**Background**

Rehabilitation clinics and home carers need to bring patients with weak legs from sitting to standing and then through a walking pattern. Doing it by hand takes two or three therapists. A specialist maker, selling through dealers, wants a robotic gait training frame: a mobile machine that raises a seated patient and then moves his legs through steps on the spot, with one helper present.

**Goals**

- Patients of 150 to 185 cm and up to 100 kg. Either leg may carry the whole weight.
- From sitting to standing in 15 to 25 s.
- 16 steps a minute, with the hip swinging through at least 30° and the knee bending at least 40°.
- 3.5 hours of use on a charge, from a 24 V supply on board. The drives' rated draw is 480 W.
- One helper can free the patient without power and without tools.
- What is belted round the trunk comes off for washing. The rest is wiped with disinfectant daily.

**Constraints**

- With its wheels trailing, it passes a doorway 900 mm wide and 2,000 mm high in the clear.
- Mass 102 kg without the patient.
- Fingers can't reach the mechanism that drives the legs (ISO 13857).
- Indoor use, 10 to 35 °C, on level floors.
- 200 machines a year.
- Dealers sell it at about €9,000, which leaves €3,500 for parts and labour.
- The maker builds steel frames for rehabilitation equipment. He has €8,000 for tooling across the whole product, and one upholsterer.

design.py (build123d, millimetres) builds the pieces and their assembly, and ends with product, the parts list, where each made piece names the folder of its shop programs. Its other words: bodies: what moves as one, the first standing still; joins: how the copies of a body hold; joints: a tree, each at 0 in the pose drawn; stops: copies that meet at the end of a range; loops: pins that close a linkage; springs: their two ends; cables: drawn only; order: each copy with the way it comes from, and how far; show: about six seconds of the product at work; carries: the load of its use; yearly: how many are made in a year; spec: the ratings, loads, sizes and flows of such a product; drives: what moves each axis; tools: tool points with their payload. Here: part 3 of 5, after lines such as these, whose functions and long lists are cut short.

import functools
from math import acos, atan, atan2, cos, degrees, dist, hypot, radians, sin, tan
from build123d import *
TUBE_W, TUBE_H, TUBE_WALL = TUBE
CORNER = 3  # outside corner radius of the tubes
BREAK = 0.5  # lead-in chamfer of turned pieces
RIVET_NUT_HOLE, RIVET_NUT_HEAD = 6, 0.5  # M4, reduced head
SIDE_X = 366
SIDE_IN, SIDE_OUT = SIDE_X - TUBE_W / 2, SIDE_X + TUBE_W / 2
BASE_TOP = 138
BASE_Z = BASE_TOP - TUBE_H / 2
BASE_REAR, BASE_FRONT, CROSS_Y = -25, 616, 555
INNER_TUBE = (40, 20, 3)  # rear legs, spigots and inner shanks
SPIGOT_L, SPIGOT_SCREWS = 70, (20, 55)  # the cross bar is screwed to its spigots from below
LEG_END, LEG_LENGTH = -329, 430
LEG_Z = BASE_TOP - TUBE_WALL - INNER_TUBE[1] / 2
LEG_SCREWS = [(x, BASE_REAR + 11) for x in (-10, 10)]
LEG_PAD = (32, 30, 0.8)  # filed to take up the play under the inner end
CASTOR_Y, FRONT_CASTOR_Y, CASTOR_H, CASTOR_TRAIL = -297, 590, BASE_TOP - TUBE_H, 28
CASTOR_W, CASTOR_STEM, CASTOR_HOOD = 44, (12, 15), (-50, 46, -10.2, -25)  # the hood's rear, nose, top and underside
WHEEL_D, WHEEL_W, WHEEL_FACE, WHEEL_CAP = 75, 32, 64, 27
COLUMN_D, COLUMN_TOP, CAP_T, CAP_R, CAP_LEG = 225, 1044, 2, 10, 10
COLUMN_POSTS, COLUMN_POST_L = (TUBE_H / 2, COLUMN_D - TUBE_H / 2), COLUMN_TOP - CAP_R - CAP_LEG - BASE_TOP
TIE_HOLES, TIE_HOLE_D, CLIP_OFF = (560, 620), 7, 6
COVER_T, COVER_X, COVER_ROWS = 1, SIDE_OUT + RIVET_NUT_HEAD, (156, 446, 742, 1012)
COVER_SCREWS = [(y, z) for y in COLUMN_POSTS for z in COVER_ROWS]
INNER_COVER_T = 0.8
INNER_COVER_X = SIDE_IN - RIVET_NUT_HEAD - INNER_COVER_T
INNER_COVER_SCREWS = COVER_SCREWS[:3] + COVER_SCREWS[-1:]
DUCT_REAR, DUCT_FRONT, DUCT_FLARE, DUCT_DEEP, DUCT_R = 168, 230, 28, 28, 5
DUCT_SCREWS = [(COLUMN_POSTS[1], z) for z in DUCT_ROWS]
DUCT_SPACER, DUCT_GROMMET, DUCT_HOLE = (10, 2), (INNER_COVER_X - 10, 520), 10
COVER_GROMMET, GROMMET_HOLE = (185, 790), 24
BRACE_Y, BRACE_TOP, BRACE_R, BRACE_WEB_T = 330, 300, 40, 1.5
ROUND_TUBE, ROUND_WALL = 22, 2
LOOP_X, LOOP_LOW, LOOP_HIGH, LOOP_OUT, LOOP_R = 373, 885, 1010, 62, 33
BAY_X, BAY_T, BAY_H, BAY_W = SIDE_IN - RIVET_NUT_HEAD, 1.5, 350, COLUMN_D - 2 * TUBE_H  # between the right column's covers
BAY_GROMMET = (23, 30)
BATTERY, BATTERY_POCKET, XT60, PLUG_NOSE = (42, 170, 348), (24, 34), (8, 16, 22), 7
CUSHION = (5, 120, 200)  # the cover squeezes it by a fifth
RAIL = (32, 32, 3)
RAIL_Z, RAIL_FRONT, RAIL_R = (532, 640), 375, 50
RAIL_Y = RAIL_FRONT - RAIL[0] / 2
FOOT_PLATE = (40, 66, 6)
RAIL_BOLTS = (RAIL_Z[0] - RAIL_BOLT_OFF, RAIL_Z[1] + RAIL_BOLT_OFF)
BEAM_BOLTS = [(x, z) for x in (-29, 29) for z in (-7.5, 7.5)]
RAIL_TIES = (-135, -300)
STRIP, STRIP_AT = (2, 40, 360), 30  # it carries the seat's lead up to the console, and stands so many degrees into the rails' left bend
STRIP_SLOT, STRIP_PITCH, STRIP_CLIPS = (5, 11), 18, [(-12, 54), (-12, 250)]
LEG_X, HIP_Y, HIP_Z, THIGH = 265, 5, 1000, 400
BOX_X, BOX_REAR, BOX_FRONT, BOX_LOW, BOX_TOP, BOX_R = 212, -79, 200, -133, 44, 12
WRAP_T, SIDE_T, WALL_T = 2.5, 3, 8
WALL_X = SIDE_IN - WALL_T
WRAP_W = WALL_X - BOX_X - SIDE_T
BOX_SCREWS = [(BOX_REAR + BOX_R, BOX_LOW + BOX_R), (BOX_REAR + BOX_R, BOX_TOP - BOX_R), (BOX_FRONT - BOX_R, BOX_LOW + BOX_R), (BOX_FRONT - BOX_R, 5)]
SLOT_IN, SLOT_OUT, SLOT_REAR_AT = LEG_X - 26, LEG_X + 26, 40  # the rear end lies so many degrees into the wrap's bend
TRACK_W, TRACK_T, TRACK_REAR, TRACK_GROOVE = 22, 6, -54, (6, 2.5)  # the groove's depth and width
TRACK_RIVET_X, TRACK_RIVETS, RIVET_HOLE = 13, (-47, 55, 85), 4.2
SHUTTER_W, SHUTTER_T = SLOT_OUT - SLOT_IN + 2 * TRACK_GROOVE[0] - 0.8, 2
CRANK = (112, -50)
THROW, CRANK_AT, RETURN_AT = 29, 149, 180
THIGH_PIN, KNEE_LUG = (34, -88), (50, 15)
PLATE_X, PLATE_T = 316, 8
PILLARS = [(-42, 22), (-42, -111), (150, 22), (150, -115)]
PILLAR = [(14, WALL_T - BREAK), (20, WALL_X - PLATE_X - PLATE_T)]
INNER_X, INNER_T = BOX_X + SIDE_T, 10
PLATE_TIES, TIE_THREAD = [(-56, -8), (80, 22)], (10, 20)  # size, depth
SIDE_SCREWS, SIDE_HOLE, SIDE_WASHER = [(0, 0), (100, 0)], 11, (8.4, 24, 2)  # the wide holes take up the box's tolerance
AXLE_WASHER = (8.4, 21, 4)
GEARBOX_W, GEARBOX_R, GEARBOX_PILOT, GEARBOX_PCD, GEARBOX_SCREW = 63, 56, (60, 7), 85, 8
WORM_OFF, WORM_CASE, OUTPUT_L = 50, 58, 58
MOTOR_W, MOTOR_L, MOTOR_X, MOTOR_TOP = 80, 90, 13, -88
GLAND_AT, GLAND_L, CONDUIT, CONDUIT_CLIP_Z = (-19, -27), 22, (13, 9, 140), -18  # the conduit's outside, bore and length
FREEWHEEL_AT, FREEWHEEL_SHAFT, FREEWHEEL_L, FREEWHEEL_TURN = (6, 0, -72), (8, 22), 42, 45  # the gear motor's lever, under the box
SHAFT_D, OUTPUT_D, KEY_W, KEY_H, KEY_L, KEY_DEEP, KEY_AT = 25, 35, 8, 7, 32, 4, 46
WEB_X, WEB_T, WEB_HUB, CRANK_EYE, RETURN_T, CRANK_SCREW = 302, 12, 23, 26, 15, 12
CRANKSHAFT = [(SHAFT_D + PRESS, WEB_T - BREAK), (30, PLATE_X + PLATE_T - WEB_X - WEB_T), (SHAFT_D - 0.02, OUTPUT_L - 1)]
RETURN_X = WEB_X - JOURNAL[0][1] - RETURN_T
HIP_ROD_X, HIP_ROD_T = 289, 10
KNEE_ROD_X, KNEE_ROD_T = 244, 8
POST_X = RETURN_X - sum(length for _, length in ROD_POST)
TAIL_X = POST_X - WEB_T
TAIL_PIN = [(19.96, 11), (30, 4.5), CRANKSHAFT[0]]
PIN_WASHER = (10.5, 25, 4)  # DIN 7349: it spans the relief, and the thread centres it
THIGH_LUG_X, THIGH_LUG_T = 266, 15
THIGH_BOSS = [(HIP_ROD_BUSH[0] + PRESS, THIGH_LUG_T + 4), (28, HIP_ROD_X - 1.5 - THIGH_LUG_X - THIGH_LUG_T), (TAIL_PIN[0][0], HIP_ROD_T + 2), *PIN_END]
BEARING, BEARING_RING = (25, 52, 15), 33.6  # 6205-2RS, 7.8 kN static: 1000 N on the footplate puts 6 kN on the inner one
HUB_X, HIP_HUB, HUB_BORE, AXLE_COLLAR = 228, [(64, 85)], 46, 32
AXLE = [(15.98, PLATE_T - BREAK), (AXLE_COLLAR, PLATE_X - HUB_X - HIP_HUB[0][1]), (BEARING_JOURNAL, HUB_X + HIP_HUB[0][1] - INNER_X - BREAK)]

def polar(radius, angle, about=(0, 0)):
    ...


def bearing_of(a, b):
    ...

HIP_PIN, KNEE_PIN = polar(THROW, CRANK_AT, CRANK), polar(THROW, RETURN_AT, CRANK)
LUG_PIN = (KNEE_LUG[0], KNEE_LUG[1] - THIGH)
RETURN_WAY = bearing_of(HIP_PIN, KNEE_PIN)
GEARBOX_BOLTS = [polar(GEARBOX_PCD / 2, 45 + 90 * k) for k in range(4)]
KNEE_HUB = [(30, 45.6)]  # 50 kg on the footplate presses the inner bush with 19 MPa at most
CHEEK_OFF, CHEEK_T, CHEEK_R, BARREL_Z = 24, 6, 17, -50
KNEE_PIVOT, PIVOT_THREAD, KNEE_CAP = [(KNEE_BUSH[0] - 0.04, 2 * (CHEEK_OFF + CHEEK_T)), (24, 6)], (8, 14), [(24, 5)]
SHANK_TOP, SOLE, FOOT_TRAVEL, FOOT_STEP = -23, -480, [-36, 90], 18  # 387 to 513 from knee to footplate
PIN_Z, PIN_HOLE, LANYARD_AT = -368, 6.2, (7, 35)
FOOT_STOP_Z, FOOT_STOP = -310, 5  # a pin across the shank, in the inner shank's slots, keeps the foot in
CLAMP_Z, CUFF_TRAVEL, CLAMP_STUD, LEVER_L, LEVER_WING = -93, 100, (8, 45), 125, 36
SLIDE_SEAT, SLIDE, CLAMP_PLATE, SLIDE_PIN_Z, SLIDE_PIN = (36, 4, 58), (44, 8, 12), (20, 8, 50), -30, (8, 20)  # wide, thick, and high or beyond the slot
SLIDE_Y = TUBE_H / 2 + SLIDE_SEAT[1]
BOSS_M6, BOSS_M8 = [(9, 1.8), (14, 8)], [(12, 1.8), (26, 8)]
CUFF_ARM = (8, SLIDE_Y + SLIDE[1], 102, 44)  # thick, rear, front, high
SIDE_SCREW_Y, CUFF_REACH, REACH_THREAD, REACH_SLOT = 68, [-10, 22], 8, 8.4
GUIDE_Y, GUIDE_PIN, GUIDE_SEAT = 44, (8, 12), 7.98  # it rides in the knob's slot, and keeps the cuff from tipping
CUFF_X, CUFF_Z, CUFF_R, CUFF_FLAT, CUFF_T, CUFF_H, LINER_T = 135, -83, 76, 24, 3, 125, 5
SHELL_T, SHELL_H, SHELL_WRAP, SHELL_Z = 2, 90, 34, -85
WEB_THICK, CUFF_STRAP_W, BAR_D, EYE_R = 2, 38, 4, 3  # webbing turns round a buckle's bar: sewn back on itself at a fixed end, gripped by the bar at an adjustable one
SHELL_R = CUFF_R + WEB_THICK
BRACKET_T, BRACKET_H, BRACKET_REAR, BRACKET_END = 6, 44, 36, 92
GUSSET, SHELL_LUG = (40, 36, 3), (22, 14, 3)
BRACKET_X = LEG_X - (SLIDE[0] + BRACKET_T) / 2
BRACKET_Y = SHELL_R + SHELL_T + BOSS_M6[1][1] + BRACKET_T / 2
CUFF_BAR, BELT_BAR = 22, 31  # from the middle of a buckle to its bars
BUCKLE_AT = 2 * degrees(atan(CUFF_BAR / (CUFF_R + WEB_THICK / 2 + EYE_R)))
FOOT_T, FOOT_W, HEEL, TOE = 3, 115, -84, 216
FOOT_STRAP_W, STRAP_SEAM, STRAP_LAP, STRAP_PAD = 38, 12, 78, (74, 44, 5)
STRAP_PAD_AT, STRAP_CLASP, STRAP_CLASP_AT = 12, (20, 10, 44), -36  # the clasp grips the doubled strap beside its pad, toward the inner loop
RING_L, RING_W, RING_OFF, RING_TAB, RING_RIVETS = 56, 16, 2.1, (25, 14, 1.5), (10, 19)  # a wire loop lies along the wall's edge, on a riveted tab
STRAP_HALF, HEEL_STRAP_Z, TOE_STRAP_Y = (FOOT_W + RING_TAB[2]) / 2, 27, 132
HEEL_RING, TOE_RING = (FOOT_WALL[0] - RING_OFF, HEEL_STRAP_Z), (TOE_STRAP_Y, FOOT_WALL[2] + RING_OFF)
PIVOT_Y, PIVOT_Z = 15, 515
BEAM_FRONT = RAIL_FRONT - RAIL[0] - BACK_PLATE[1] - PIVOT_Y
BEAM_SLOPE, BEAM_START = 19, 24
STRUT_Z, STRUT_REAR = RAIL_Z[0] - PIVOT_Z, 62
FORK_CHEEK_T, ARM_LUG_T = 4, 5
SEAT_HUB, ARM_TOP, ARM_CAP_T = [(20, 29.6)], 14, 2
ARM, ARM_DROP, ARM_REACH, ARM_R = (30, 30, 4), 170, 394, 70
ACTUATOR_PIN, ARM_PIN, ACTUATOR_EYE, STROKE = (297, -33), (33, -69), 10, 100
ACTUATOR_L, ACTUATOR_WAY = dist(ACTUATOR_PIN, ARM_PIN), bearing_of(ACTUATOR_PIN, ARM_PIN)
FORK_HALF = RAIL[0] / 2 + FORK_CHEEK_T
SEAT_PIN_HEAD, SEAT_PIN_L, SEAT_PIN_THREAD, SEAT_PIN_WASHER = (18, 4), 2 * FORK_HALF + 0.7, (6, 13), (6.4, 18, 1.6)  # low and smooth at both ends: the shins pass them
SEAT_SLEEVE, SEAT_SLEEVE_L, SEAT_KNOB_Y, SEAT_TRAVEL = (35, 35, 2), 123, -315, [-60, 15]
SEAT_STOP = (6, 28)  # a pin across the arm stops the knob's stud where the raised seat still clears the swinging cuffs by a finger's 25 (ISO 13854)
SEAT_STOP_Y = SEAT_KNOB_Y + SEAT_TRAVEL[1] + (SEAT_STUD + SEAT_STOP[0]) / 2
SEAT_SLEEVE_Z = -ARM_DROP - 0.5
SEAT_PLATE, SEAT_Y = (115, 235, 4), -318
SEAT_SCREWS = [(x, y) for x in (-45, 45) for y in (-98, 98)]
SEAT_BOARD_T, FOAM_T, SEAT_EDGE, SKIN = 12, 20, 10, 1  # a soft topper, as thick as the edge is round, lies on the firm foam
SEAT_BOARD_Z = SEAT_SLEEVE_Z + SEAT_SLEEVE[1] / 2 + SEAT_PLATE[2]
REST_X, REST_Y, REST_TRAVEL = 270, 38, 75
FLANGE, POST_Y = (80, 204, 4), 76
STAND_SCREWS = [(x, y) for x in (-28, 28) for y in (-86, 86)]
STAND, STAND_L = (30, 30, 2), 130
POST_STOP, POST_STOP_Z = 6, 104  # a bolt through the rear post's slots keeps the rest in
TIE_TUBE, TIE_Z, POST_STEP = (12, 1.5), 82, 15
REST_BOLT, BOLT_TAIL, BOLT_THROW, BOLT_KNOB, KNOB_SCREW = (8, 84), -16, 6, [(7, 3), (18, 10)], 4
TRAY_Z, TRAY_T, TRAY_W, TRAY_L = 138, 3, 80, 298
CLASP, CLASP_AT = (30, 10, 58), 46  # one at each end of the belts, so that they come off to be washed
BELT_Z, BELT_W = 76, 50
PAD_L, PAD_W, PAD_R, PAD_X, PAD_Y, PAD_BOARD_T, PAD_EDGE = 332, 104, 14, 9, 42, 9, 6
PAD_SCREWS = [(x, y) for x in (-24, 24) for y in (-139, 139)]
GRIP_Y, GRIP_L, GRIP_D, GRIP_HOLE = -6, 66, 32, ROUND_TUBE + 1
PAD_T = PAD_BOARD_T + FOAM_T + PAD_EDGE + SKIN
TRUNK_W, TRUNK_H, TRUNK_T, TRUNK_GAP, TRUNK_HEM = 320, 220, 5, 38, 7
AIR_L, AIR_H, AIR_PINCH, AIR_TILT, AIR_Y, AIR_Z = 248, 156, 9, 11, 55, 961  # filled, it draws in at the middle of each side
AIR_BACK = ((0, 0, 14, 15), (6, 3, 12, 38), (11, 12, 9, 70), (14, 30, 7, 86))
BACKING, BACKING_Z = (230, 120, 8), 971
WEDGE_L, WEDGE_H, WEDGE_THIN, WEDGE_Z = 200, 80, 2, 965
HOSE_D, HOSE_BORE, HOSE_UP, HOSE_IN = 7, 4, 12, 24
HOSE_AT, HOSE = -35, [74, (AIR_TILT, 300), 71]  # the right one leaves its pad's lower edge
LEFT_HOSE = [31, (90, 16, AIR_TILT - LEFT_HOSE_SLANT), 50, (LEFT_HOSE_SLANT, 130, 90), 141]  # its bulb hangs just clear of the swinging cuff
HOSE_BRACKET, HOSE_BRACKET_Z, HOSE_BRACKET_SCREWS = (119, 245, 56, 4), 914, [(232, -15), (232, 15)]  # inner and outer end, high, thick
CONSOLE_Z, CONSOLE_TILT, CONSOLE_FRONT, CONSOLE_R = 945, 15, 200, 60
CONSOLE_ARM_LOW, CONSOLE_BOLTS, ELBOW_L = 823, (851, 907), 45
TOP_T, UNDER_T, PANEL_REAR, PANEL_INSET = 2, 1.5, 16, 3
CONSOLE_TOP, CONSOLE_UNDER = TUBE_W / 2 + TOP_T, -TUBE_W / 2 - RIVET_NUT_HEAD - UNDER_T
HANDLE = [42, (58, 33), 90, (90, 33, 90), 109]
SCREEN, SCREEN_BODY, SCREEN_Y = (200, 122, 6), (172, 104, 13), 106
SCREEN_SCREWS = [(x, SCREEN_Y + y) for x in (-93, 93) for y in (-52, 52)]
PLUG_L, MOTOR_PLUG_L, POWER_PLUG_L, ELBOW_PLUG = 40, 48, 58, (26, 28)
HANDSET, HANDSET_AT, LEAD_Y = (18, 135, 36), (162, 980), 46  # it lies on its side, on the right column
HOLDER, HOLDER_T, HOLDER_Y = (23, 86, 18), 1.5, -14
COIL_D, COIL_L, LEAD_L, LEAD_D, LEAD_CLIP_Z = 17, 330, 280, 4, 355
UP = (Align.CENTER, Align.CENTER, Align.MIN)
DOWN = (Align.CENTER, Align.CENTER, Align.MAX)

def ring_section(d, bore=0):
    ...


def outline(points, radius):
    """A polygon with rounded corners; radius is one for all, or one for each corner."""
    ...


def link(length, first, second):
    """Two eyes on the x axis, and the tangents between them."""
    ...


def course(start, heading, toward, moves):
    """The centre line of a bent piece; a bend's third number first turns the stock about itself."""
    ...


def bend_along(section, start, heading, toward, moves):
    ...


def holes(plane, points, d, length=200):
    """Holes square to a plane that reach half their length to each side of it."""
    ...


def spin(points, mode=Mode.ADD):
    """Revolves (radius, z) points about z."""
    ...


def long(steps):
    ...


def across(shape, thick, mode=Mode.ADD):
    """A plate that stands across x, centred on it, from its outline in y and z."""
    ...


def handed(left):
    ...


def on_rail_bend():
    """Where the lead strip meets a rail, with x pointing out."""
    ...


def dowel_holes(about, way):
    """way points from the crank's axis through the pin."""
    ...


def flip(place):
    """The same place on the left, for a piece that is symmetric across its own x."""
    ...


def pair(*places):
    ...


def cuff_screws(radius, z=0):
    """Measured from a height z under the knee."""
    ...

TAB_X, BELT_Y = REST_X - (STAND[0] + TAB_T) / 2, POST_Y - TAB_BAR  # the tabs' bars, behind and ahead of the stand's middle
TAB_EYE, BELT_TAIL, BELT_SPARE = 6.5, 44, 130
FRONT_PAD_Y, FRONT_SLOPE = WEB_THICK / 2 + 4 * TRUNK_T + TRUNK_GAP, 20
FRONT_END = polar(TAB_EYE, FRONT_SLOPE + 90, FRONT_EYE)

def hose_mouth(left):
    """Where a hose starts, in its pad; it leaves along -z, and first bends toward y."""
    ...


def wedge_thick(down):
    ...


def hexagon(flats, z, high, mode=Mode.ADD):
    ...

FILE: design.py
def make_pin_lanyard():
    """A wire from the pin's handle, with a ring to pull it by."""
    with BuildPart() as lanyard:
        start, moves = (-4.5, 0, 0), [12, (20, 12), 21]
        bend_along(ring_section(2), start, (1, 0, 0), (0, -1, 0), moves)
        with Locations(Pos(course(start, (1, 0, 0), (0, -1, 0), moves) @ 1) * Pos(*polar(6.5, -20))):
            Cylinder(8, 4)
            Cylinder(4, 4, mode=Mode.SUBTRACT)
    return lanyard.part


def make_tube_plug(size, cap=2):
    wide, high, wall = size
    with BuildPart() as plug:
        with BuildSketch():
            RectangleRounded(wide, high, CORNER)
        extrude(amount=cap)
        if cap > high / 2:
            across(outline([(-high, 0), (high / 2, 0), (high / 2, cap), (-high, cap)], [0, 0, cap - 1, 0]), 2 * wide, Mode.INTERSECT)
        with BuildSketch():
            RectangleRounded(wide - 2 * wall + 0.06, high - 2 * wall + 0.06, 1)
            RectangleRounded(wide - 2 * wall - 4, high - 2 * wall - 4, 1, mode=Mode.SUBTRACT)
        extrude(amount=-10)
    return plug.part


def make_grommet(hole, thick, bore):
    r, lip = hole / 2, hole / 2 + 1.5
    with BuildPart() as grommet:
        spin([(bore / 2, 2), (lip - 1, 2), (lip, 0), (r, 0), (r, -thick), (lip, -thick), (lip - 1, -thick - 2), (bore / 2, -thick - 2)])
        Box(0.2, hole, 4 * thick + 8, align=(Align.CENTER, Align.MIN, Align.CENTER), mode=Mode.SUBTRACT)  # slit, to go round its leads
    return grommet.part


def make_cable_tie():
    """Round a rail, and the seat lead under it."""
    def hull(grow):
        half = RAIL[0] / 2 + grow
        return outline([(-half, half), (-half, -half), (0, -half - 8), (half, -half), (half, half)], [CORNER + grow, 1, 4, 1, CORNER + grow])
    with BuildPart() as tie:
        across(hull(1), 3.5)
        across(hull(0), 5, Mode.SUBTRACT)
    return tie.part


def make_cable_clip():
    """Its split stem snaps along y into a hole."""
    with BuildPart() as clip:
        stem = [(0, -1.5), (5, -1.5), (5, 0), (3.4, 0), (3.4, TUBE_WALL), (3.9, TUBE_WALL), (2.5, 7), (0, 7)]
        revolve(outline(stem, 0), Axis.Y)
        with Locations((0, 4.5, 0)):
            Box(10, 8, 3.5, mode=Mode.SUBTRACT)
        with Locations((0, -CLIP_OFF, 0)):
            Cylinder(5.5, 5)
            Cylinder(3.6, 5, mode=Mode.SUBTRACT)
    return clip.part


def make_tyre():
    half = WHEEL_W / 2
    with BuildPart() as tyre:
        revolve(Plane.XZ * outline([(27, -half), (WHEEL_D / 2, -half), (WHEEL_D / 2, half), (27, half)], [0, 6, 6, 0]), Axis.Z)
    return tyre.part


def make_wheel_hub():
    half = [(4.05, WHEEL_W / 2 + 1.5), (10, WHEEL_W / 2 + 1.5), (12, WHEEL_W / 2), (27, WHEEL_W / 2)]
    with BuildPart() as hub:
        spin(half + [(r, -z) for r, z in half[::-1]])
    return hub.part


def make_castor_stem():
    with BuildPart() as stem:
        Cylinder(CASTOR_STEM[0] / 2, CASTOR_STEM[1], align=UP)
        hexagon(27, -7, 7)
        with Locations((0, 0, -7)):
            Cylinder(18, 3, align=DOWN)
        Cylinder(6, 24, align=DOWN)
    return stem.part


CASTOR_AXLE = (-CASTOR_TRAIL, WHEEL_D / 2 - CASTOR_H)


def make_castor_fork():
    """A low hood; its legs sweep down from the nose to the wheel's round faces."""
    (y, z), (rear, nose, top, under), half, r = CASTOR_AXLE, CASTOR_HOOD, CASTOR_W / 2, WHEEL_FACE / 2
    side = [(nose, top), (rear, top), (rear, under), (y + 14, under), (y + 22, z + 22), (y, z), (y + r - 3, z - 12), (14, under - 17), (nose, top - 10)]
    plan = [(-half, y - r), (half, y - r), (half, 16), (half - 7, nose), (7 - half, nose), (-half, 16)]
    with BuildPart() as fork:
        across(outline(side, [2, 8, 2, 8, 0, 0, 0, 30, 3]), CASTOR_W)
        extrude(outline(plan, [0, 0, 40, 8, 8, 40]), -CASTOR_H, mode=Mode.INTERSECT)
        with BuildPart(Pos(0, y, z) * Rot(0, 90, 0)) as faces:
            Cylinder(r, CASTOR_W + 4)
            chamfer(faces.edges().filter_by(GeomType.CIRCLE), 1.5)
        holes(Plane.YZ, [CASTOR_AXLE], WHEEL_D + 8, WHEEL_W + 4)
        holes(Plane.YZ, [CASTOR_AXLE], 8)
        holes(Plane.XY, [(0, 0)], 12.1, 48.2)
    return fork.part


def make_castor_axle():
    """With a cap at each end."""
    face, r = CASTOR_W / 2 + 2, WHEEL_CAP / 2
    half = [(0, face + 1.5), (r - 2, face + 1.5), (r, face), (4, face)]
    with BuildPart() as axle:
        spin(half + [(r, -z) for r, z in half[::-1]])
    return axle.part


def make_castor_pedal():
    rear, _, _, top = CASTOR_HOOD
    side = [(rear + 18, top), (rear, top), (rear - 24, top - 8), (rear - 27, top - 6), (rear - 33, top - 8), (rear - 31, top - 16), (rear, top - 9), (rear + 18, top - 7)]
    with BuildPart() as pedal:
        across(outline(side, [0, 0, 1, 1, 2, 2, 5, 0]), CASTOR_W - 6)
    return pedal.part

def make_gearbox(left=False):
    """Its mounting face is x = 0."""
    rear, front, r = -WORM_OFF - WORM_CASE / 2, WORM_CASE / 2 - WORM_OFF, GEARBOX_R
    with BuildPart() as gearbox:
        with BuildSketch(Plane.YZ):
            Circle(r)
            add(outline([(rear, MOTOR_TOP), (front, MOTOR_TOP), (front, 0), (0, r), (rear, r)], [0, 0, 0, 0, 12]))
        extrude(amount=GEARBOX_W)
        extrude(Plane.YZ * ring_section(GEARBOX_PILOT[0]), -GEARBOX_PILOT[1])
        with Locations(FREEWHEEL_AT):
            Cylinder(5.5, 25, align=UP)
            Cylinder(FREEWHEEL_SHAFT[0] / 2 + 0.05, 20, align=UP, mode=Mode.SUBTRACT)
        holes(Plane.YZ, [(0, 0)], OUTPUT_D + 0.2)
        holes(Plane.YZ, GEARBOX_BOLTS, GEARBOX_SCREW, 28)
        handed(left)
    return gearbox.part


def make_leg_motor():
    """A square frame; its lead leaves through the end shield."""
    with BuildPart() as motor:
        with BuildSketch():
            RectangleRounded(MOTOR_W, MOTOR_W, 3)
        extrude(amount=-MOTOR_L)
        chamfer(motor.edges().group_by(Axis.Z)[0], 1)
    return motor.part


def make_motor_gland():
    with BuildPart() as gland:
        hexagon(17, 0, -5)
        Cylinder(8, GLAND_L, align=DOWN)
        with Locations((0, 0, -GLAND_L)):
            Cylinder(CONDUIT[0] / 2, GLAND_L / 2, align=UP, mode=Mode.SUBTRACT)
        Cylinder(CONDUIT[1] / 2, GLAND_L, align=DOWN, mode=Mode.SUBTRACT)
    return gland.part


def make_conduit():
    """Corrugated; it starts in the gland."""
    (d, bore, length), step = CONDUIT, 4
    ribs = [p for z in range(0, length, step) for p in ((d / 2, -z), (d / 2, -z - 2), (d / 2 - 1, -z - 3))]
    with BuildPart() as conduit:
        spin([(bore / 2, GLAND_L / 2), (d / 2, GLAND_L / 2), *ribs[1:], (d / 2, -length), (bore / 2, -length)])
    return conduit.part


def make_lead_clip(d, off, high):
    """It holds a lead along z, so far from its foot at x = off."""
    with BuildPart() as clip:
        with BuildSketch():
            Circle(d / 2 + 2.5)
            Rectangle(off, d + 2, align=(Align.MIN, Align.CENTER))
            with Locations((off, 0)):
                Rectangle(2.5, d + 16, align=(Align.MAX, Align.CENTER))
            Circle(d / 2, mode=Mode.SUBTRACT)
            Rectangle(d + 3, 0.7 * d, align=(Align.MAX, Align.CENTER), mode=Mode.SUBTRACT)
        extrude(amount=high / 2, both=True)
    return clip.part


def make_freewheel_lever():
    """Pulled inward, it lifts the output's dog clutch out of the worm wheel. Its shaft enters the gearbox at z = 0."""
    d, drop = FREEWHEEL_SHAFT
    with BuildPart() as lever:
        extrude(Plane.XY.offset(-drop) * ring_section(d), drop + 20)
        across(outline([(-d / 2 - 1, 6 - drop), (-d / 2 - 1, -6 - drop), (FREEWHEEL_L, -22 - drop), (FREEWHEEL_L, 6 - drop)], [2, 2, 8, 8]), d + 1)
    return lever.part


def make_gearbox_output():
    start = long(CRANKSHAFT[:2])
    with BuildPart() as output:
        extrude(Plane.XY.offset(start) * ring_section(OUTPUT_D, SHAFT_D), OUTPUT_L)
        with Locations((0, 0, start)):
            Box(KEY_W, SHAFT_D / 2 + 3.3, OUTPUT_L, align=(Align.CENTER, Align.MIN, Align.MIN), mode=Mode.SUBTRACT)
    return output.part


def make_actuator_case():
    """The rear pin is the origin, and the rod leaves along y."""
    with BuildPart() as case:
        across(link(30, 13, 13), RAIL[0] - 1)
        across(outline([(26, -32), (84, -32), (84, 22), (26, 22)], 8), 62)
        with Locations((0, 54, -32)):
            Cylinder(32, 84, align=DOWN)
        fillet(case.edges().sort_by(Axis.Z)[0], 8)
        with Locations((0, 54, -116)):
            Cone(8, 12, 6, align=DOWN)  # the motor's bearing cap
        with Locations(Pos(0, 84, 0) * Rot(-90, 0, 0)):
            Cylinder(17, ACTUATOR_L - 122, align=UP)
            Cylinder(10.1, ACTUATOR_L, align=UP, mode=Mode.SUBTRACT)
        holes(Plane.YZ, [(0, 0)], ACTUATOR_EYE + 0.2)
    return case.part


def make_actuator_rod():
    with BuildPart() as rod:
        with Locations(Pos(0, 84, 0) * Rot(-90, 0, 0)):
            Cylinder(10, ACTUATOR_L - 84, align=UP)
        with Locations(Pos(0, ACTUATOR_L - 37, 0) * Rot(-90, 0, 0)):
            Cylinder(13, 14, align=UP)  # turned by hand, this collar lowers the seat without power
        across(Pos(ACTUATOR_L, 0) * ring_section(26), ARM[0] - 1)
        holes(Plane.YZ, [(ACTUATOR_L, 0)], ACTUATOR_EYE + 0.2)
    return rod.part


def make_battery():
    with BuildPart() as pack:
        Box(*BATTERY, align=(Align.MIN, Align.CENTER, Align.MIN))
        fillet(pack.edges().filter_by(Axis.Z), 4)
        with Locations((*BAY_GROMMET, BATTERY[2] - BATTERY_POCKET[1])):
            Box(2 * BATTERY[0], *BATTERY_POCKET, align=UP, mode=Mode.SUBTRACT)
            Box(XT60[0] - 0.04, XT60[1] - 0.04, PLUG_NOSE, align=DOWN, mode=Mode.SUBTRACT)  # XT60 socket
    return pack.part


def make_battery_plug():
    with BuildPart() as plug:
        Box(*XT60, align=UP)
    return plug.part


def make_buckle(bar, strap):
    """Its back is on y = 0."""
    wide, height = strap + 9, WEB_THICK / 2 + EYE_R  # plug and socket are drawn shut as one piece
    with BuildPart() as buckle:
        with BuildSketch(Plane.XZ):
            RectangleRounded(2 * bar + 10, wide, 4)
            with Locations((0, wide / 2 + 9), (0, -wide / 2 - 9)):
                Circle(14, mode=Mode.SUBTRACT)
            with Locations((bar, 0), (-bar, 0)):
                Rectangle(14, strap + 1, mode=Mode.SUBTRACT)
        extrude(amount=10)
        with Locations((bar, -height), (-bar, -height)):
            Cylinder(BAR_D / 2, strap + 2)
        with Locations((bar - 10, -10)):
            Box(1, 2, wide, mode=Mode.SUBTRACT)  # where plug and socket meet
    return buckle.part


def make_cuff_buckle():
    """Two riveted release levers lie in its waist."""
    with BuildPart() as buckle:
        add(make_buckle(CUFF_BAR, CUFF_STRAP_W))
        with BuildSketch(Plane.XZ.offset(3)):
            with Locations((0, CUFF_STRAP_W / 2 - 1), (0, 1 - CUFF_STRAP_W / 2)):
                RectangleRounded(10, 9, 2)
        extrude(amount=4)
        with BuildSketch(Plane.XZ.offset(10)):
            with Locations((-4, 9), (-4, -9)):
                Circle(2.5)
        extrude(amount=0.8, taper=40)
    return buckle.part


def make_belt_clasp(size=CLASP, strap=BELT_W):
    """The doubled belt passes along x. Its frame and cam are drawn shut as one piece."""
    length, thick, high = size
    with BuildPart() as clasp:
        with BuildSketch(Plane.XZ):
            RectangleRounded(length, high, 4)
            with Locations((-length / 4, 0), (length / 4, 0)):
                Rectangle(5, strap + 1, mode=Mode.SUBTRACT)
        extrude(amount=thick / 2, both=True)
        Box(length, 2 * WEB_THICK, strap + 1, mode=Mode.SUBTRACT)
    return clasp.part


def make_hand_grip():
    with BuildPart() as grip:
        Cylinder(GRIP_D / 2, GRIP_L, align=UP)
        fillet(grip.edges().sort_by(Axis.Z)[-1], 2.5)
        Cylinder(ROUND_TUBE / 2, GRIP_L - 3, align=UP, mode=Mode.SUBTRACT)
    return grip.part


def make_handle_sleeve(left=False):
    """It begins a third of the way round the handle's last bend."""
    angle, radius, twist = HANDLE[3]
    bare = course((0, 0, 0), (0, 0, 1), (0, 1, 0), [*HANDLE[:3], (angle / 3, radius, twist)])
    start, ahead, bend = bare @ 1, bare % 1, (2 * angle / 3, radius)
    toward = (bare.edges().sort_by_distance(start)[0].arc_center - start).normalized()
    with BuildPart() as sleeve:
        bend_along(ring_section(28), start, ahead, toward, [bend, HANDLE[4] + 3])
        sweep(Plane(start, z_dir=ahead) * ring_section(ROUND_TUBE), course(start, ahead, toward, [bend, HANDLE[4]]), mode=Mode.SUBTRACT)
        handed(left)
    return sleeve.part


def make_hose(moves):
    with BuildPart() as hose:
        bend_along(ring_section(HOSE_D, HOSE_BORE), (0, 0, 0), (0, 0, -1), (0, 1, 0), moves)
    return hose.part


def make_bulb():
    """With its valve and release screw; the hose ends at z = 0."""
    with BuildPart() as bulb:
        with BuildSketch(Plane.XZ):
            for wall, mode in ((0, Mode.ADD), (3, Mode.SUBTRACT)):
                add(Pos(0, -52) * Rot(0, 0, 90) * link(32, 21 - wall, 8 - wall), mode=mode)
            Rectangle(12, 32)
            with Locations((0, -10)):
                Rectangle(4, 40, mode=Mode.SUBTRACT)
            with Locations((0, 8)):
                Rectangle(HOSE_D - 0.3, 16, mode=Mode.SUBTRACT)
            split(bisect_by=Plane.YZ)
        revolve(axis=Axis.Z)
        with Locations(Pos(0, -5, -6) * Rot(90, 0, 0)):
            Cylinder(4, 11, align=UP)
    return bulb.part


def make_socket(d):
    """Its flange lies behind the panel at z = 0, and the plug comes from +z."""
    with BuildPart() as socket:
        Cylinder(d / 2, 11.5, align=UP)
        Cylinder(d / 2 + 1.5, 2.5, align=DOWN)
        Cylinder(d / 2 - 1, 9, align=DOWN)
        with Locations((0, 0, 1)):
            Cylinder(d / 2 - 1.4, 12, align=UP, mode=Mode.SUBTRACT)
    return socket.part


def make_socket_nut(d):
    with BuildPart() as nut:
        hexagon(d + 3, 0, 2.5)
        Cylinder(d / 2, 10, mode=Mode.SUBTRACT)
    return nut.part


def make_plug(d, length):
    r = d / 2
    with BuildPart() as plug:
        spin([(0, 1.5), (r - 1.55, 1.5), (r - 1.55, 11.5), (r, 11.5), (r, 5), (r + 1.5, 5), (r + 1.5, 15), (r + 0.3, 16), (r + 0.3, length - 10), (r - 2, length - 7), (r - 2, length), (0, length)])
    return plug.part


def make_handset_plug():
    """Its lead leaves at a right angle, along y."""
    reach, high = ELBOW_PLUG
    with BuildPart() as plug:
        add(make_plug(16, high + 6))
        with Locations(Pos(0, 0, high) * Rot(-90, 0, 0)):
            Cone(5.5, 3.5, reach, align=UP)
    return plug.part


def make_screen():
    with BuildPart() as screen:
        with BuildSketch():
            RectangleRounded(*SCREEN[:2], 6)
        extrude(amount=SCREEN[2])
        Box(*SCREEN_BODY, align=DOWN)
        with Locations((0, 0, SCREEN[2])):
            Box(154, 86, 1.2, mode=Mode.SUBTRACT)
        holes(Plane.XY, [(x, y - SCREEN_Y) for x, y in SCREEN_SCREWS], 3, 10)
    return screen.part


def make_stop_button():
    with BuildPart() as button:
        revolve(Plane.XZ * outline([(0, 0), (14.5, 0), (14.5, 9), (8, 9), (8, 16), (15, 16), (15, 28), (0, 30)], [0, 0, 1, 0, 0, 1, 5, 0]), Axis.Z)
        Cylinder(11, 34, align=DOWN)
    return button.part


def make_main_switch():
    with BuildPart() as switch:
        Box(21, 15, 2, align=UP)
        Box(19, 12.7, 11, align=DOWN)
        extrude(Plane.XZ * outline([(-8, 2), (8, 2), (8, 3), (-8, 5)], 0), 5, both=True)
        with Locations((0, 0, -TOP_T)):
            Box(20, 6, 2, align=DOWN)  # the catches
    return switch.part


def make_handset():
    """It lies on z = 0, and its lead hangs from its front end."""
    thick, length, high = HANDSET
    with BuildPart() as handset:
        Box(thick, length, high, align=UP)
        fillet(handset.edges(), 4)
        with Locations((0, LEAD_Y, 3)):
            Cylinder(LEAD_D / 2, LEAD_L + 3, align=DOWN)
    return handset.part


def make_handset_keys():
    """They face the column."""
    face = Plane((2 - HANDSET[0] / 2, 0, HANDSET[2] / 2), x_dir=(0, 1, 0), z_dir=(-1, 0, 0))
    with BuildPart() as keys:
        with BuildSketch(face):
            Rectangle(80, 14)
        extrude(amount=-1)
        with BuildSketch(face):
            with GridLocations(20, 14, 5, 2):
                Circle(5.5)
        extrude(amount=2.5)
    return keys.part


def make_handset_case():
    with BuildPart() as case:
        add(make_handset())
        add(make_handset_keys(), mode=Mode.SUBTRACT)
    return case.part


def make_coiled_lead():
    """Its turns are drawn as rings."""
    r, step = COIL_D / 2, 6
    turns = [p for z in range(0, COIL_L, step) for p in ((r - 2.5, -z), (r, -z - 1.8), (r, -z - 4.2))]
    with BuildPart() as coil:
        spin([(0, 0), *turns, (r - 2.5, -COIL_L), (0, -COIL_L)])
    return coil.part


# Places. Where a piece is on both sides, the right side's copies come first.
OUT, IN, FORE, AFT, UNDER = Rot(0, 90, 0), Rot(0, -90, 0), Rot(-90, 0, 0), Rot(90, 0, 0), Rot(180, 0, 0)  # where a piece's z points
KNEE_Z = HIP_Z - THIGH


def hip(x, at=(0, 0), angle=0):
    return Pos(x, HIP_Y + at[0], HIP_Z + at[1]) * Rot(angle, 0, 0)


def knee(x, at=(0, 0)):
    return Pos(x, HIP_Y + at[0], KNEE_Z + at[1])


def seat(x, at=(0, 0), angle=0):
    return Pos(x, PIVOT_Y + at[0], PIVOT_Z + at[1]) * Rot(angle, 0, 0)


def turned_over(*places):
    """Both sides' places for a piece that is symmetric across its own z."""
    return [*places, *(flip(p) * Rot(0, 180, 0) for p in places)]


def turned_round(*places):
    """Both sides' places for a piece that is symmetric across its own y."""
    return [*places, *(flip(p) * Rot(0, 0, 180) for p in places)]


CASTOR, FRONT_CASTOR = Pos(SIDE_X, CASTOR_Y, CASTOR_H), Pos(SIDE_X, FRONT_CASTOR_Y, CASTOR_H)
WHEEL = Pos(0, *CASTOR_AXLE) * OUT
DUCT = Pos(INNER_COVER_X - DUCT_DEEP, 0, 0)
RAILS = [Pos(0, COLUMN_D + FOOT_PLATE[2], z) for z in RAIL_Z]
LEAD_STRIP = RAILS[0] * on_rail_bend() * Pos(RIVET_NUT_HEAD, 0, 0)
BAY = Pos(BAY_X, COLUMN_D / 2, BASE_TOP)
BAY_LID = Pos(BAY_X, COLUMN_D / 2, BASE_TOP + BAY_H)
GEARBOX_X = PLATE_X + PLATE_T
MOTOR = hip(GEARBOX_X + MOTOR_X, (CRANK[0] - WORM_OFF, CRANK[1] + MOTOR_TOP))
GLAND = MOTOR * Pos(*GLAND_AT, -MOTOR_L)
SHAFT = hip(WEB_X + BREAK, CRANK, CRANK_AT) * OUT
FLOOR_Z, TRACK_Z = BOX_LOW + WRAP_T / 2, BOX_LOW + WRAP_T + TRACK_T / 2
SHUTTER_Z = TRACK_Z - (TRACK_GROOVE[1] - SHUTTER_T) / 2
PIN_SHOULDER, STUD_SHOULDER = HIP_ROD_X + HIP_ROD_T + 0.5, KNEE_ROD_X + KNEE_ROD_T + 0.5
CUFF = knee(CUFF_X, (0, CUFF_Z))
SHELL = knee(CUFF_X, (0, SHELL_Z))
FOOT = knee(CUFF_X, (0, SOLE))
STRAPS = [FOOT * Pos(0, *HEEL_RING) * AFT, FOOT * Pos(0, *TOE_RING)]  # z points away from the foot
CHEEK_OUT = CHEEK_OFF + CHEEK_T
ACTUATOR = seat(0, ACTUATOR_PIN) * Rot(0, 0, 180) * Rot(-180 - ACTUATOR_WAY, 0, 0)
SEAT_PAD = seat(0, (SEAT_Y, SEAT_BOARD_Z))
REST = Pos(REST_X, REST_Y, HIP_Z + BOX_TOP)
TRAY = REST * Pos(PAD_X, PAD_Y, TRAY_Z)
ARM_PAD = TRAY * Pos(0, 0, TRAY_T)
STAND_TIE = REST * Pos(0, 0, TIE_Z)
BELT = Pos(0, REST_Y - BELT_Y + TAB_EYE, HIP_Z + BOX_TOP + BELT_Z)
FRONT_BELT = BELT * Pos(0, FRONT_PAD_Y + WEB_THICK / 2, 0)
BELT_ENDS = [BELT * Pos(TAB_X, 0, 0), FRONT_BELT * Pos(*FRONT_END) * Rot(0, 0, FRONT_SLOPE)]
STANDS = [REST * Pos(0, y, 0) for y in (-POST_Y, POST_Y)]
AIR_SEAT_Z = AIR_Z - AIR_BACK[-1][0] * sin(radians(AIR_TILT))
AIR = Pos(BOX_X - BACKING[2] - wedge_thick(WEDGE_Z + WEDGE_H / 2 - AIR_SEAT_Z), AIR_Y, AIR_SEAT_Z) * Rot(0, AIR_TILT - 90, 0) * Pos(0, 0, AIR_BACK[-1][0])
AIR_PADS = turned_round(AIR)
HOSE_TOPS = [pad * hose_mouth(left).location for pad, left in zip(AIR_PADS, (False, True))]
BULBS = [Pos((top * Pos(course((0, 0, 0), (0, 0, -1), (0, 1, 0), moves) @ 1)).position) for top, moves in zip(HOSE_TOPS, (HOSE, LEFT_HOSE))]
ON_BOX_SIDE = Plane((BOX_X, AIR_Y, 0), x_dir=(0, -1, 0), z_dir=(-1, 0, 0)).location
ON_BOX_FRONT = Pos(0, HIP_Y + BOX_FRONT, HOSE_BRACKET_Z)
CONSOLE_ARM = Pos(SIDE_X, COLUMN_D + TUBE_W / 2, CONSOLE_Z)
CONSOLE = Pos(0, COLUMN_D + TUBE_W / 2, CONSOLE_Z) * Rot(CONSOLE_TILT, 0, 0)
HANDSET_PLACE = Pos(COVER_X + COVER_T + HOLDER[0] / 2, *HANDSET_AT)
COIL = HANDSET_PLACE * Pos(0, LEAD_Y, -LEAD_L)
LEAD_CLIP = HANDSET_PLACE * Pos(0, LEAD_Y, LEAD_CLIP_Z - HANDSET_AT[1])


def under_console(points, z=CONSOLE_UNDER + UNDER_T):
    return [CONSOLE * Pos(*p, z) * UNDER for p in points]


AT = {
    # Side frames and base
    "Base tube": pair(Pos(SIDE_X, 0, BASE_Z)),
    "Base plug": pair(Pos(SIDE_X, BASE_FRONT, BASE_Z) * FORE),
    "Front nut": pair(FRONT_CASTOR),
    "Rear post": pair(Pos(SIDE_X, COLUMN_POSTS[0], BASE_TOP)),
    "Front post": pair(Pos(SIDE_X, COLUMN_POSTS[1], BASE_TOP)),
    "Column cap": pair(Pos(SIDE_X, 0, BASE_TOP + COLUMN_POST_L)),
    "Post sleeve": pair(*[Pos(SIDE_X, COLUMN_D, z) * AFT for z in RAIL_BOLTS + CONSOLE_BOLTS]),
    "Brace": pair(Pos(SIDE_X, BRACE_Y, BASE_TOP)),
    "Brace web": pair(Pos(SIDE_OUT - CORNER - BRACE_WEB_T / 2, COLUMN_D, BASE_TOP)),
    "Loop handle": pair(Pos(LOOP_X, 0, LOOP_LOW)),
    "Hip wall": pair(hip(WALL_X + WALL_T / 2)),
    "Pillar": pair(*[hip(WALL_X + PILLAR[0][1], p) * IN for p in PILLARS]),
    "Outer floor": turned_over(hip(0, (0, FLOOR_Z))),
    "Outer track": turned_over(hip(SLOT_OUT, (0, TRACK_Z))),
    "Outer track rivet": pair(*[hip(SLOT_OUT + TRACK_RIVET_X, (y, BOX_LOW)) * UNDER for y in TRACK_RIVETS]),
    "Battery lid": [BAY_LID],
    "Cover nut": pair(*[Pos(SIDE_OUT, *p) * OUT for p in COVER_SCREWS], *[Pos(SIDE_IN, *p) * IN for p in INNER_COVER_SCREWS + DUCT_SCREWS]),
    "Column cover": pair(Pos(COVER_X + COVER_T / 2, 0, 0)),
    "Cover screw": pair(*[Pos(COVER_X + COVER_T, *p) * OUT for p in COVER_SCREWS]),
    "Inner cover": pair(Pos(INNER_COVER_X + INNER_COVER_T / 2, 0, 0)),
    "Inner cover screw": pair(*[Pos(INNER_COVER_X, *p) * IN for p in INNER_COVER_SCREWS]),
    "Cover grommet": pair(Pos(INNER_COVER_X, *COVER_GROMMET) * IN),
    "Right lower duct": [DUCT],
    "Left lower duct": [flip(DUCT)],
    "Right upper duct": [DUCT],
    "Left upper duct": [flip(DUCT)],
    "Duct spacer": pair(*[Pos(INNER_COVER_X, *p) * IN for p in DUCT_SCREWS]),
    "Duct screw": pair(*[DUCT * Pos(0, *p) * IN for p in DUCT_SCREWS]),
    "Duct grommet": pair(Pos(DUCT_GROMMET[0], DUCT_REAR, DUCT_GROMMET[1]) * AFT),
    "Cross bar": [Pos(0, CROSS_Y, BASE_Z)],
    "Bar spigot": turned_round(Pos(SIDE_IN, CROSS_Y, CASTOR_H + TUBE_WALL + INNER_TUBE[1] / 2)),
    "Spigot insert": pair(*[Pos(SIDE_IN - x, CROSS_Y, CASTOR_H + TUBE_WALL) for x in SPIGOT_SCREWS]),
    "Bar screw": pair(*[Pos(SIDE_IN - x, CROSS_Y, CASTOR_H) * UNDER for x in SPIGOT_SCREWS]),
    "Rear leg": pair(Pos(SIDE_X, LEG_END, LEG_Z)),
    "Leg nut": pair(CASTOR),
    "Leg plug": pair(Pos(SIDE_X, LEG_END, LEG_Z) * AFT),
    "Leg pad": pair(Pos(SIDE_X, LEG_END + LEG_LENGTH - LEG_PAD[1] / 2 - 3, LEG_Z - INNER_TUBE[1] / 2) * UNDER),
    "Leg insert": pair(*[Pos(SIDE_X + x, y, BASE_TOP - TUBE_WALL) * UNDER for x, y in LEG_SCREWS]),
    "Leg screw": pair(*[Pos(SIDE_X + x, y, BASE_TOP) for x, y in LEG_SCREWS]),
    "Castor stem": pair(CASTOR),
    "Castor fork": pair(CASTOR),
    "Castor pedal": pair(CASTOR),
    "Castor axle": pair(CASTOR * WHEEL),
    "Castor hub": pair(CASTOR * WHEEL),
    "Castor tyre": pair(CASTOR * WHEEL),
    "Front stem": pair(FRONT_CASTOR),
    "Front fork": pair(FRONT_CASTOR),
    "Front axle": pair(FRONT_CASTOR * WHEEL),
    "Front hub": pair(FRONT_CASTOR * WHEEL),
    "Front tyre": pair(FRONT_CASTOR * WHEEL),
    "Battery": [BAY],
    "Battery plug": [BAY * Pos(*BAY_GROMMET, BATTERY[2] - BATTERY_POCKET[1] - PLUG_NOSE)],
    "Cable clip": [*[Pos(SIDE_X, COLUMN_D - TUBE_H, z) for z in TIE_HOLES], *[LEAD_STRIP * Pos(STRIP[0], *p) * Rot(0, 0, 90) for p in STRIP_CLIPS]],
    "Battery cushion": [BAY * Pos(COVER_X - BAY_X - CUSHION[0], 0, BAY_H / 2)],
    "Battery grommet": [BAY_LID * Pos(*BAY_GROMMET, BAY_T)],
    # Front rails and seat beam
    "Rail": RAILS,
    "Rail foot": pair(Pos(SIDE_X, COLUMN_D, RAIL_Z[0]) * Rot(0, 180, 0), Pos(SIDE_X, COLUMN_D, RAIL_Z[1])),
    "Rail post": [Pos(0, RAIL_Y, RAIL_Z[0] + RAIL[1] / 2)],
    "Rail sleeve": [Pos(x, RAIL_FRONT, rail + z) * AFT for rail in RAIL_Z for x, z in BEAM_BOLTS],
    "Rail bolt": pair(*[Pos(SIDE_X, COLUMN_D + FOOT_PLATE[2], z) * FORE for z in RAIL_BOLTS]),
    "Rail nut": pair(*[Pos(SIDE_X, COLUMN_D - TUBE_H, z) * AFT for z in RAIL_BOLTS]),
    "Cable tie": [Pos(x, RAIL_Y, RAIL_Z[0]) for x in RAIL_TIES],
    "Lead strip": [LEAD_STRIP],
    "Strip nut": [rail * on_rail_bend() * OUT for rail in RAILS],
    "Strip screw": [rail * on_rail_bend() * Pos(RIVET_NUT_HEAD + STRIP[0], 0, 0) * OUT for rail in RAILS],
    "Beam plate": [seat(0, (BEAM_FRONT, 0))],
    "Seat beam": [seat(0, angle=BEAM_SLOPE)],
    "Beam strut": [seat(0, (0, STRUT_Z))],
    "Pivot cheek": pair(seat(FORK_HALF - FORK_CHEEK_T / 2, angle=BEAM_SLOPE)),
    "Actuator lug": pair(seat(FORK_HALF - FORK_CHEEK_T / 2, ACTUATOR_PIN)),
    "Beam bolt": [Pos(x, RAIL_FRONT, rail + z) * FORE for rail in RAIL_Z for x, z in BEAM_BOLTS],
    "Beam nut": [Pos(x, PIVOT_Y + BEAM_FRONT, rail + z) * AFT for rail in RAIL_Z for x, z in BEAM_BOLTS],
    # Seat
    "Seat arm": [seat(0)],
    "Seat hub": [seat(-long(SEAT_HUB) / 2) * OUT],
    "Arm cap": [seat(0, (0, ARM_TOP))],
    "Arm lug": pair(seat(FORK_HALF - ARM_LUG_T / 2, ARM_PIN)),
    "Arm plug": [seat(0, (-ARM_REACH, -ARM_DROP)) * AFT],
    "Seat stop": [seat(-SEAT_STOP[1] / 2, (SEAT_STOP_Y, -ARM_DROP)) * OUT],
    "Seat bush": pair(seat(long(SEAT_HUB) / 2) * OUT),
    "Seat pivot": [seat(FORK_HALF - SEAT_PIN_L) * OUT],
    "Pivot washer": [seat(FORK_HALF - SEAT_PIN_L) * IN],
    "Pivot screw": [seat(FORK_HALF - SEAT_PIN_L - SEAT_PIN_WASHER[2]) * IN],
    "Actuator case": [ACTUATOR],
    "Actuator rod": [ACTUATOR],
    "Actuator pin": [seat(FORK_HALF - SEAT_PIN_L, p) * OUT for p in (ACTUATOR_PIN, ARM_PIN)],
    "Actuator washer": [seat(FORK_HALF - SEAT_PIN_L, p) * IN for p in (ACTUATOR_PIN, ARM_PIN)],
    "Actuator screw": [seat(FORK_HALF - SEAT_PIN_L - SEAT_PIN_WASHER[2], p) * IN for p in (ACTUATOR_PIN, ARM_PIN)],
    "Seat sleeve": [seat(0, (SEAT_KNOB_Y, SEAT_SLEEVE_Z))],
    "Knob boss": [seat(0, (SEAT_KNOB_Y, SEAT_SLEEVE_Z - SEAT_SLEEVE[1] / 2 + BOSS_M8[0][1])) * UNDER],
    "Seat knob": [seat(0, (SEAT_KNOB_Y, ARM[1] / 2 - ARM[2] - ARM_DROP - 40)) * UNDER],
    "Seat plate": [SEAT_PAD * Pos(0, 0, -SEAT_PLATE[2])],
    "Seat board": [SEAT_PAD],
    "Seat lining": [SEAT_PAD * Pos(0, 0, -SKIN)],
    "Seat foam": [SEAT_PAD * Pos(0, 0, SEAT_BOARD_T)],
    "Seat topper": [SEAT_PAD * Pos(0, 0, SEAT_BOARD_T + FOAM_T)],
    "Seat cover": [SEAT_PAD * Pos(0, 0, SEAT_BOARD_T)],
    "Seat tee nut": [SEAT_PAD * Pos(*p, SEAT_BOARD_T) for p in SEAT_SCREWS],
    "Seat screw": [SEAT_PAD * Pos(*p, -SEAT_PLATE[2]) * UNDER for p in SEAT_SCREWS],
    # Hip boxes and leg drives
    "Right box wrap": [hip(WALL_X - WRAP_W / 2)],
    "Left box wrap": [flip(hip(WALL_X - WRAP_W / 2))],
    "Box side": pair(hip(BOX_X + SIDE_T / 2)),
    "Inner floor": turned_over(hip(0, (0, FLOOR_Z))),
    "Inner track": turned_over(hip(SLOT_IN, (0, TRACK_Z)) * Rot(0, 180, 0)),
    "Inner track rivet": pair(*[hip(SLOT_IN - TRACK_RIVET_X, (y, BOX_LOW)) * UNDER for y in TRACK_RIVETS]),
    "Shutter": turned_over(hip(LEG_X, (0, SHUTTER_Z))),
    "Box boss": pair(*[hip(WALL_X, p) * IN for p in BOX_SCREWS]),
    "Box screw": pair(*[hip(SIDE_IN, p) * OUT for p in BOX_SCREWS]),
    "Right drive plate": [hip(PLATE_X + PLATE_T / 2)],
    "Left drive plate": [flip(hip(PLATE_X + PLATE_T / 2))],
    "Plate screw": pair(*[hip(PLATE_X, p) * IN for p in PILLARS]),
    "Inner plate": pair(hip(INNER_X + INNER_T / 2)),
    "Plate tie": pair(*[hip(INNER_X + BREAK, p) * OUT for p in PLATE_TIES]),
    "Tie screw": pair(*[hip(GEARBOX_X, p) * OUT for p in PLATE_TIES]),
    "Tail bush": pair(hip(INNER_X + INNER_T, CRANK) * OUT),
    "Right gearbox": [hip(GEARBOX_X, CRANK)],
    "Left gearbox": [flip(hip(GEARBOX_X, CRANK))],
    "Leg motor": pair(MOTOR),
    "Motor gland": pair(GLAND),
    "Conduit": pair(GLAND * Pos(0, 0, -GLAND_L)),
    "Conduit clip": turned_over(GLAND * Pos(0, 0, CONDUIT_CLIP_Z - GLAND_L)),
    "Gearbox output": pair(SHAFT),
    "Freewheel lever": pair(hip(GEARBOX_X, CRANK) * Pos(*FREEWHEEL_AT)),
    "Gearbox screw": pair(*[hip(PLATE_X, (CRANK[0] + y, CRANK[1] + z)) * IN for y, z in GEARBOX_BOLTS]),
    "Crankshaft": pair(SHAFT),
    "Crank web": turned_over(hip(WEB_X + WEB_T / 2, CRANK, CRANK_AT)),
    "Key": pair(SHAFT),
    "Shaft washer": pair(hip(GEARBOX_X + OUTPUT_L, CRANK) * OUT),
    "Shaft screw": pair(hip(GEARBOX_X + OUTPUT_L + 2, CRANK) * OUT),
    "Crank journal": pair(hip(RETURN_X + RETURN_T, HIP_PIN, CRANK_AT) * OUT),
    "Crank dowel": pair(*[hip(WEB_X + WEB_T - BREAK, p) * IN for p in dowel_holes(HIP_PIN, CRANK_AT)]),
    "Return crank": pair(hip(RETURN_X + RETURN_T / 2, HIP_PIN, RETURN_WAY)),
    "Crank screw": pair(hip(WEB_X + WEB_T, HIP_PIN) * OUT),
    "Rod post": pair(hip(POST_X, KNEE_PIN, RETURN_AT) * OUT),
    "Tail web": turned_over(hip(TAIL_X + WEB_T / 2, CRANK, RETURN_AT) * Rot(0, 180, 0)),
    "Tail pin": pair(hip(TAIL_X - long(TAIL_PIN[:2]), CRANK) * OUT),
    "Tail dowel": pair(*[hip(TAIL_X + BREAK, p) * OUT for p in dowel_holes(KNEE_PIN, RETURN_AT)]),
    "Tail screw": pair(hip(TAIL_X, KNEE_PIN) * IN),
    "Hip rod": pair(hip(HIP_ROD_X + HIP_ROD_T / 2, HIP_PIN, bearing_of(HIP_PIN, THIGH_PIN))),

    "Big end bush": pair(hip(HIP_ROD_X + HIP_ROD_T, HIP_PIN) * OUT, hip(KNEE_ROD_X + KNEE_ROD_T, KNEE_PIN) * OUT),
    "Small end bush": pair(hip(HIP_ROD_X, THIGH_PIN) * IN),
    "Thigh washer": pair(hip(PIN_SHOULDER, THIGH_PIN) * OUT),
    "Thigh nut": pair(hip(PIN_SHOULDER + PIN_WASHER[2], THIGH_PIN) * OUT),
    "Knee rod": turned_over(hip(KNEE_ROD_X + KNEE_ROD_T / 2, KNEE_PIN, bearing_of(KNEE_PIN, LUG_PIN))),
    "Knee rod bush": pair(hip(KNEE_ROD_X, LUG_PIN) * IN),
    "Hip axle": pair(hip(PLATE_X + AXLE[0][1]) * IN),
    "Axle washer": pair(hip(GEARBOX_X) * OUT),
    "Axle screw": pair(hip(GEARBOX_X + AXLE_WASHER[2]) * OUT),
    "Axle spacer": pair(hip(HUB_X) * IN),
    "Bearing spacer": pair(hip(HUB_X + BEARING[2]) * OUT),
    "Side washer": pair(*[hip(BOX_X, p) * IN for p in SIDE_SCREWS]),
    "Axle end screw": pair(*[hip(BOX_X - SIDE_WASHER[2], p) * IN for p in SIDE_SCREWS]),
    "Bearing inner": pair(*[hip(x) * OUT for x in (HUB_X, HUB_X + long(HIP_HUB) - BEARING[2])]),
    "Bearing outer": pair(*[hip(x) * OUT for x in (HUB_X, HUB_X + long(HIP_HUB) - BEARING[2])]),
    # Thighs, shanks and feet
    "Thigh": turned_round(hip(LEG_X)),
    "Hip hub": pair(hip(HUB_X) * OUT),
    "Thigh lug": pair(hip(THIGH_LUG_X + THIGH_LUG_T / 2)),
    "Thigh boss": pair(hip(THIGH_LUG_X + THIGH_LUG_T - THIGH_BOSS[0][1], THIGH_PIN) * OUT),
    "Thigh vane": pair(hip((INNER_X + PLATE_X) / 2, (-TUBE_H / 2, 0))),
    "Knee hub": pair(knee(LEG_X - long(KNEE_HUB) / 2) * OUT),
    "Knee bush": pair(knee(LEG_X + long(KNEE_HUB) / 2) * OUT, knee(LEG_X - long(KNEE_HUB) / 2) * IN),
    "Shank": turned_round(knee(LEG_X)),
    "Shank barrel": pair(knee(LEG_X - CHEEK_OUT, (0, BARREL_Z)) * OUT),
    "Shank head": pair(knee(LEG_X)),
    "Shank plug": pair(knee(LEG_X, (0, SHANK_TOP))),
    "Shank sleeve": pair(knee(LEG_X, (-TUBE_H / 2, CLAMP_Z)) * FORE),
    "Slide seat": pair(knee(LEG_X, (TUBE_H / 2, CLAMP_Z))),
    "Foot stop": pair(knee(LEG_X - TUBE_W / 2, (0, FOOT_STOP_Z)) * OUT),
    "Inner cheek": pair(knee(LEG_X - CHEEK_OFF - CHEEK_T / 2)),
    "Outer cheek": pair(knee(LEG_X + CHEEK_OFF + CHEEK_T / 2)),
    "Knee stud": pair(knee(LEG_X - CHEEK_OUT, KNEE_LUG) * OUT),
    "Stud washer": pair(knee(STUD_SHOULDER, KNEE_LUG) * OUT),
    "Stud nut": pair(knee(STUD_SHOULDER + PIN_WASHER[2], KNEE_LUG) * OUT),
    "Cheek bolt": pair(knee(LEG_X - CHEEK_OUT, (0, BARREL_Z)) * IN),
    "Cheek nut": pair(knee(LEG_X + CHEEK_OUT + long(KNEE_CAP), (0, BARREL_Z)) * OUT),
    "Knee pivot": pair(knee(LEG_X + CHEEK_OUT) * IN),
    "Knee cap": pair(*[knee(LEG_X + CHEEK_OUT, (0, z)) * OUT for z in (0, BARREL_Z)]),
    "Knee screw": pair(knee(LEG_X + CHEEK_OUT + long(KNEE_CAP)) * OUT),
    "Inner shank": turned_round(knee(LEG_X, (0, SOLE))),
    "Foot bar": turned_round(knee(0, (0, SOLE))),
    "Footplate": pair(FOOT),
    "Foot strap": turned_round(*[p * Pos(0, 0, RING_W - EYE_R) for p in STRAPS]),
    "Strap pad": pair(*[p * Pos(STRAP_PAD_AT, 0, RING_W - EYE_R - (WEB_THICK + STRAP_PAD[2]) / 2) * AFT for p in STRAPS]),
    "Strap clasp": pair(*[p * Pos(STRAP_CLASP_AT, 0, RING_W - EYE_R + WEB_THICK / 2) * AFT for p in STRAPS]),
    "Strap loop": turned_over(*[p * Pos(s * STRAP_HALF, 0, 0) * IN for p in STRAPS for s in (-1, 1)]),
    "Loop rivet": pair(*[p * Pos(s * (FOOT_W / 2 + RING_TAB[2]), 0, -at) * way for p in STRAPS for s, way in ((-1, IN), (1, OUT)) for at in RING_RIVETS]),
    "Lock pin": pair(knee(LEG_X, (-TUBE_H / 2, PIN_Z)) * AFT),
    "Pin lanyard": turned_over(knee(LEG_X, (-TUBE_H / 2 - LANYARD_AT[0], PIN_Z - LANYARD_AT[1])) * AFT),
    # Shin cuffs
    "Cuff slide": pair(knee(LEG_X, (SLIDE_Y, CLAMP_Z))),
    "Clamp plate": pair(knee(LEG_X, (SLIDE_Y + SLIDE[1], CLAMP_Z))),
    "Slide pin": pair(knee(LEG_X, (TUBE_H / 2 + 1, CLAMP_Z + SLIDE_PIN_Z)) * FORE),
    "Cuff arm": pair(knee(BRACKET_X + (BRACKET_T + CUFF_ARM[0]) / 2, (0, CLAMP_Z))),
    "Clamp lever": pair(knee(LEG_X, (-TUBE_H / 2, CLAMP_Z)) * AFT),
    "Shin bracket": turned_over(knee(BRACKET_X, (BRACKET_Y, CLAMP_Z))),
    "Bracket gusset": turned_over(knee(BRACKET_X - BRACKET_T / 2, (BRACKET_Y - BRACKET_T / 2, CLAMP_Z + (BRACKET_H - GUSSET[2]) / 2))),
    "Guide pin": pair(knee(BRACKET_X - BRACKET_T / 2, (GUIDE_Y, CLAMP_Z)) * OUT),
    "Reach knob": pair(knee(BRACKET_X + BRACKET_T / 2 + CUFF_ARM[0], (SIDE_SCREW_Y, CLAMP_Z)) * OUT),
    "Wing screw": pair(knee(CUFF_X, (BRACKET_Y + BRACKET_T / 2, CLAMP_Z)) * FORE),
    "Shin shell": pair(SHELL),
    "Shell boss": pair(knee(CUFF_X, (SHELL_R + SHELL_T - BOSS_M6[0][1], CLAMP_Z)) * FORE),
    "Shell lug": pair(knee(CUFF_X, (SHELL_R + SHELL_T, CLAMP_Z + BRACKET_H / 2 + 0.2))),
    "Right cuff": [CUFF],
    "Left cuff": [flip(CUFF)],
    "Cuff liner": turned_over(CUFF),
    "Cuff nut": pair(*[knee(CUFF_X) * p for p in cuff_screws(SHELL_R)]),
    "Cuff screw": pair(*[knee(CUFF_X) * p for p in cuff_screws(SHELL_R + SHELL_T)]),
    "Outer strap": turned_over(knee(CUFF_X, (0, CLAMP_Z))),
    "Inner strap": turned_over(knee(CUFF_X, (0, CLAMP_Z))),
    "Cuff buckle": turned_over(knee(CUFF_X - CUFF_FLAT / 2, (0, CLAMP_Z)) * Rot(0, 0, -BUCKLE_AT) * Pos(0, -CUFF_R, 0)),
    # Forearm rests, trunk belt and air pads
    "Stand flange": pair(REST),
    "Rear stand": pair(STANDS[0] * Pos(0, 0, FLANGE[2])),
    "Front stand": pair(STANDS[1] * Pos(0, 0, FLANGE[2])),
    "Stand tie": turned_over(STAND_TIE),
    "Rest bolt": pair(STAND_TIE * Pos(0, BOLT_TAIL, 0) * FORE),
    "Bolt spring": pair(STAND_TIE * Pos(0, BOLT_TAIL, 0) * AFT),
    "Bolt knob": pair(STAND_TIE * Pos(REST_BOLT[0] / 2, 0, 0) * OUT),
    "Knob screw": pair(STAND_TIE * Pos(REST_BOLT[0] / 2 + long(BOLT_KNOB), 0, 0) * OUT),
    "Post stop": pair(STANDS[0] * Pos(-STAND[0] / 2, 0, POST_STOP_Z) * IN),
    "Post stop nut": pair(STANDS[0] * Pos(STAND[0] / 2, 0, POST_STOP_Z) * OUT),
    "Stand nut": pair(*[REST * Pos(*p, BOSS_M6[0][1] - WRAP_T) * UNDER for p in STAND_SCREWS]),
    "Stand screw": pair(*[REST * Pos(*p, FLANGE[2]) for p in STAND_SCREWS]),
    "Rear rest post": pair(STANDS[0]),
    "Front rest post": pair(STANDS[1]),
    "Rest tray": pair(TRAY),
    "Belt tab": pair(*[p * Pos(TAB_X - REST_X, 0, BELT_Z) * Rot(0, 0, turn) for p, turn in zip(STANDS, (0, 180))]),
    "Grip post": pair(ARM_PAD * Pos(0, GRIP_Y, 0)),
    "Hand grip": pair(ARM_PAD * Pos(0, GRIP_Y, PAD_T)),
    "Pad board": pair(ARM_PAD),
    "Pad foam": pair(ARM_PAD * Pos(0, 0, PAD_BOARD_T)),
    "Pad topper": pair(ARM_PAD * Pos(0, 0, PAD_BOARD_T + FOAM_T)),
    "Pad cover": pair(ARM_PAD * Pos(0, 0, PAD_BOARD_T)),
    "Pad tee nut": pair(*[ARM_PAD * Pos(*p, PAD_BOARD_T) for p in PAD_SCREWS]),
    "Pad screw": pair(*[ARM_PAD * Pos(*p, -TRAY_T) * UNDER for p in PAD_SCREWS]),
    "Trunk pad": [BELT * Pos(0, y, 0) for y in (WEB_THICK / 2 + 1.5 * TRUNK_T, FRONT_PAD_Y - 1.5 * TRUNK_T)],
    "Trunk pad face": [BELT * Pos(0, y, 0) for y in (WEB_THICK / 2 + TRUNK_T / 2, FRONT_PAD_Y - TRUNK_T / 2)],
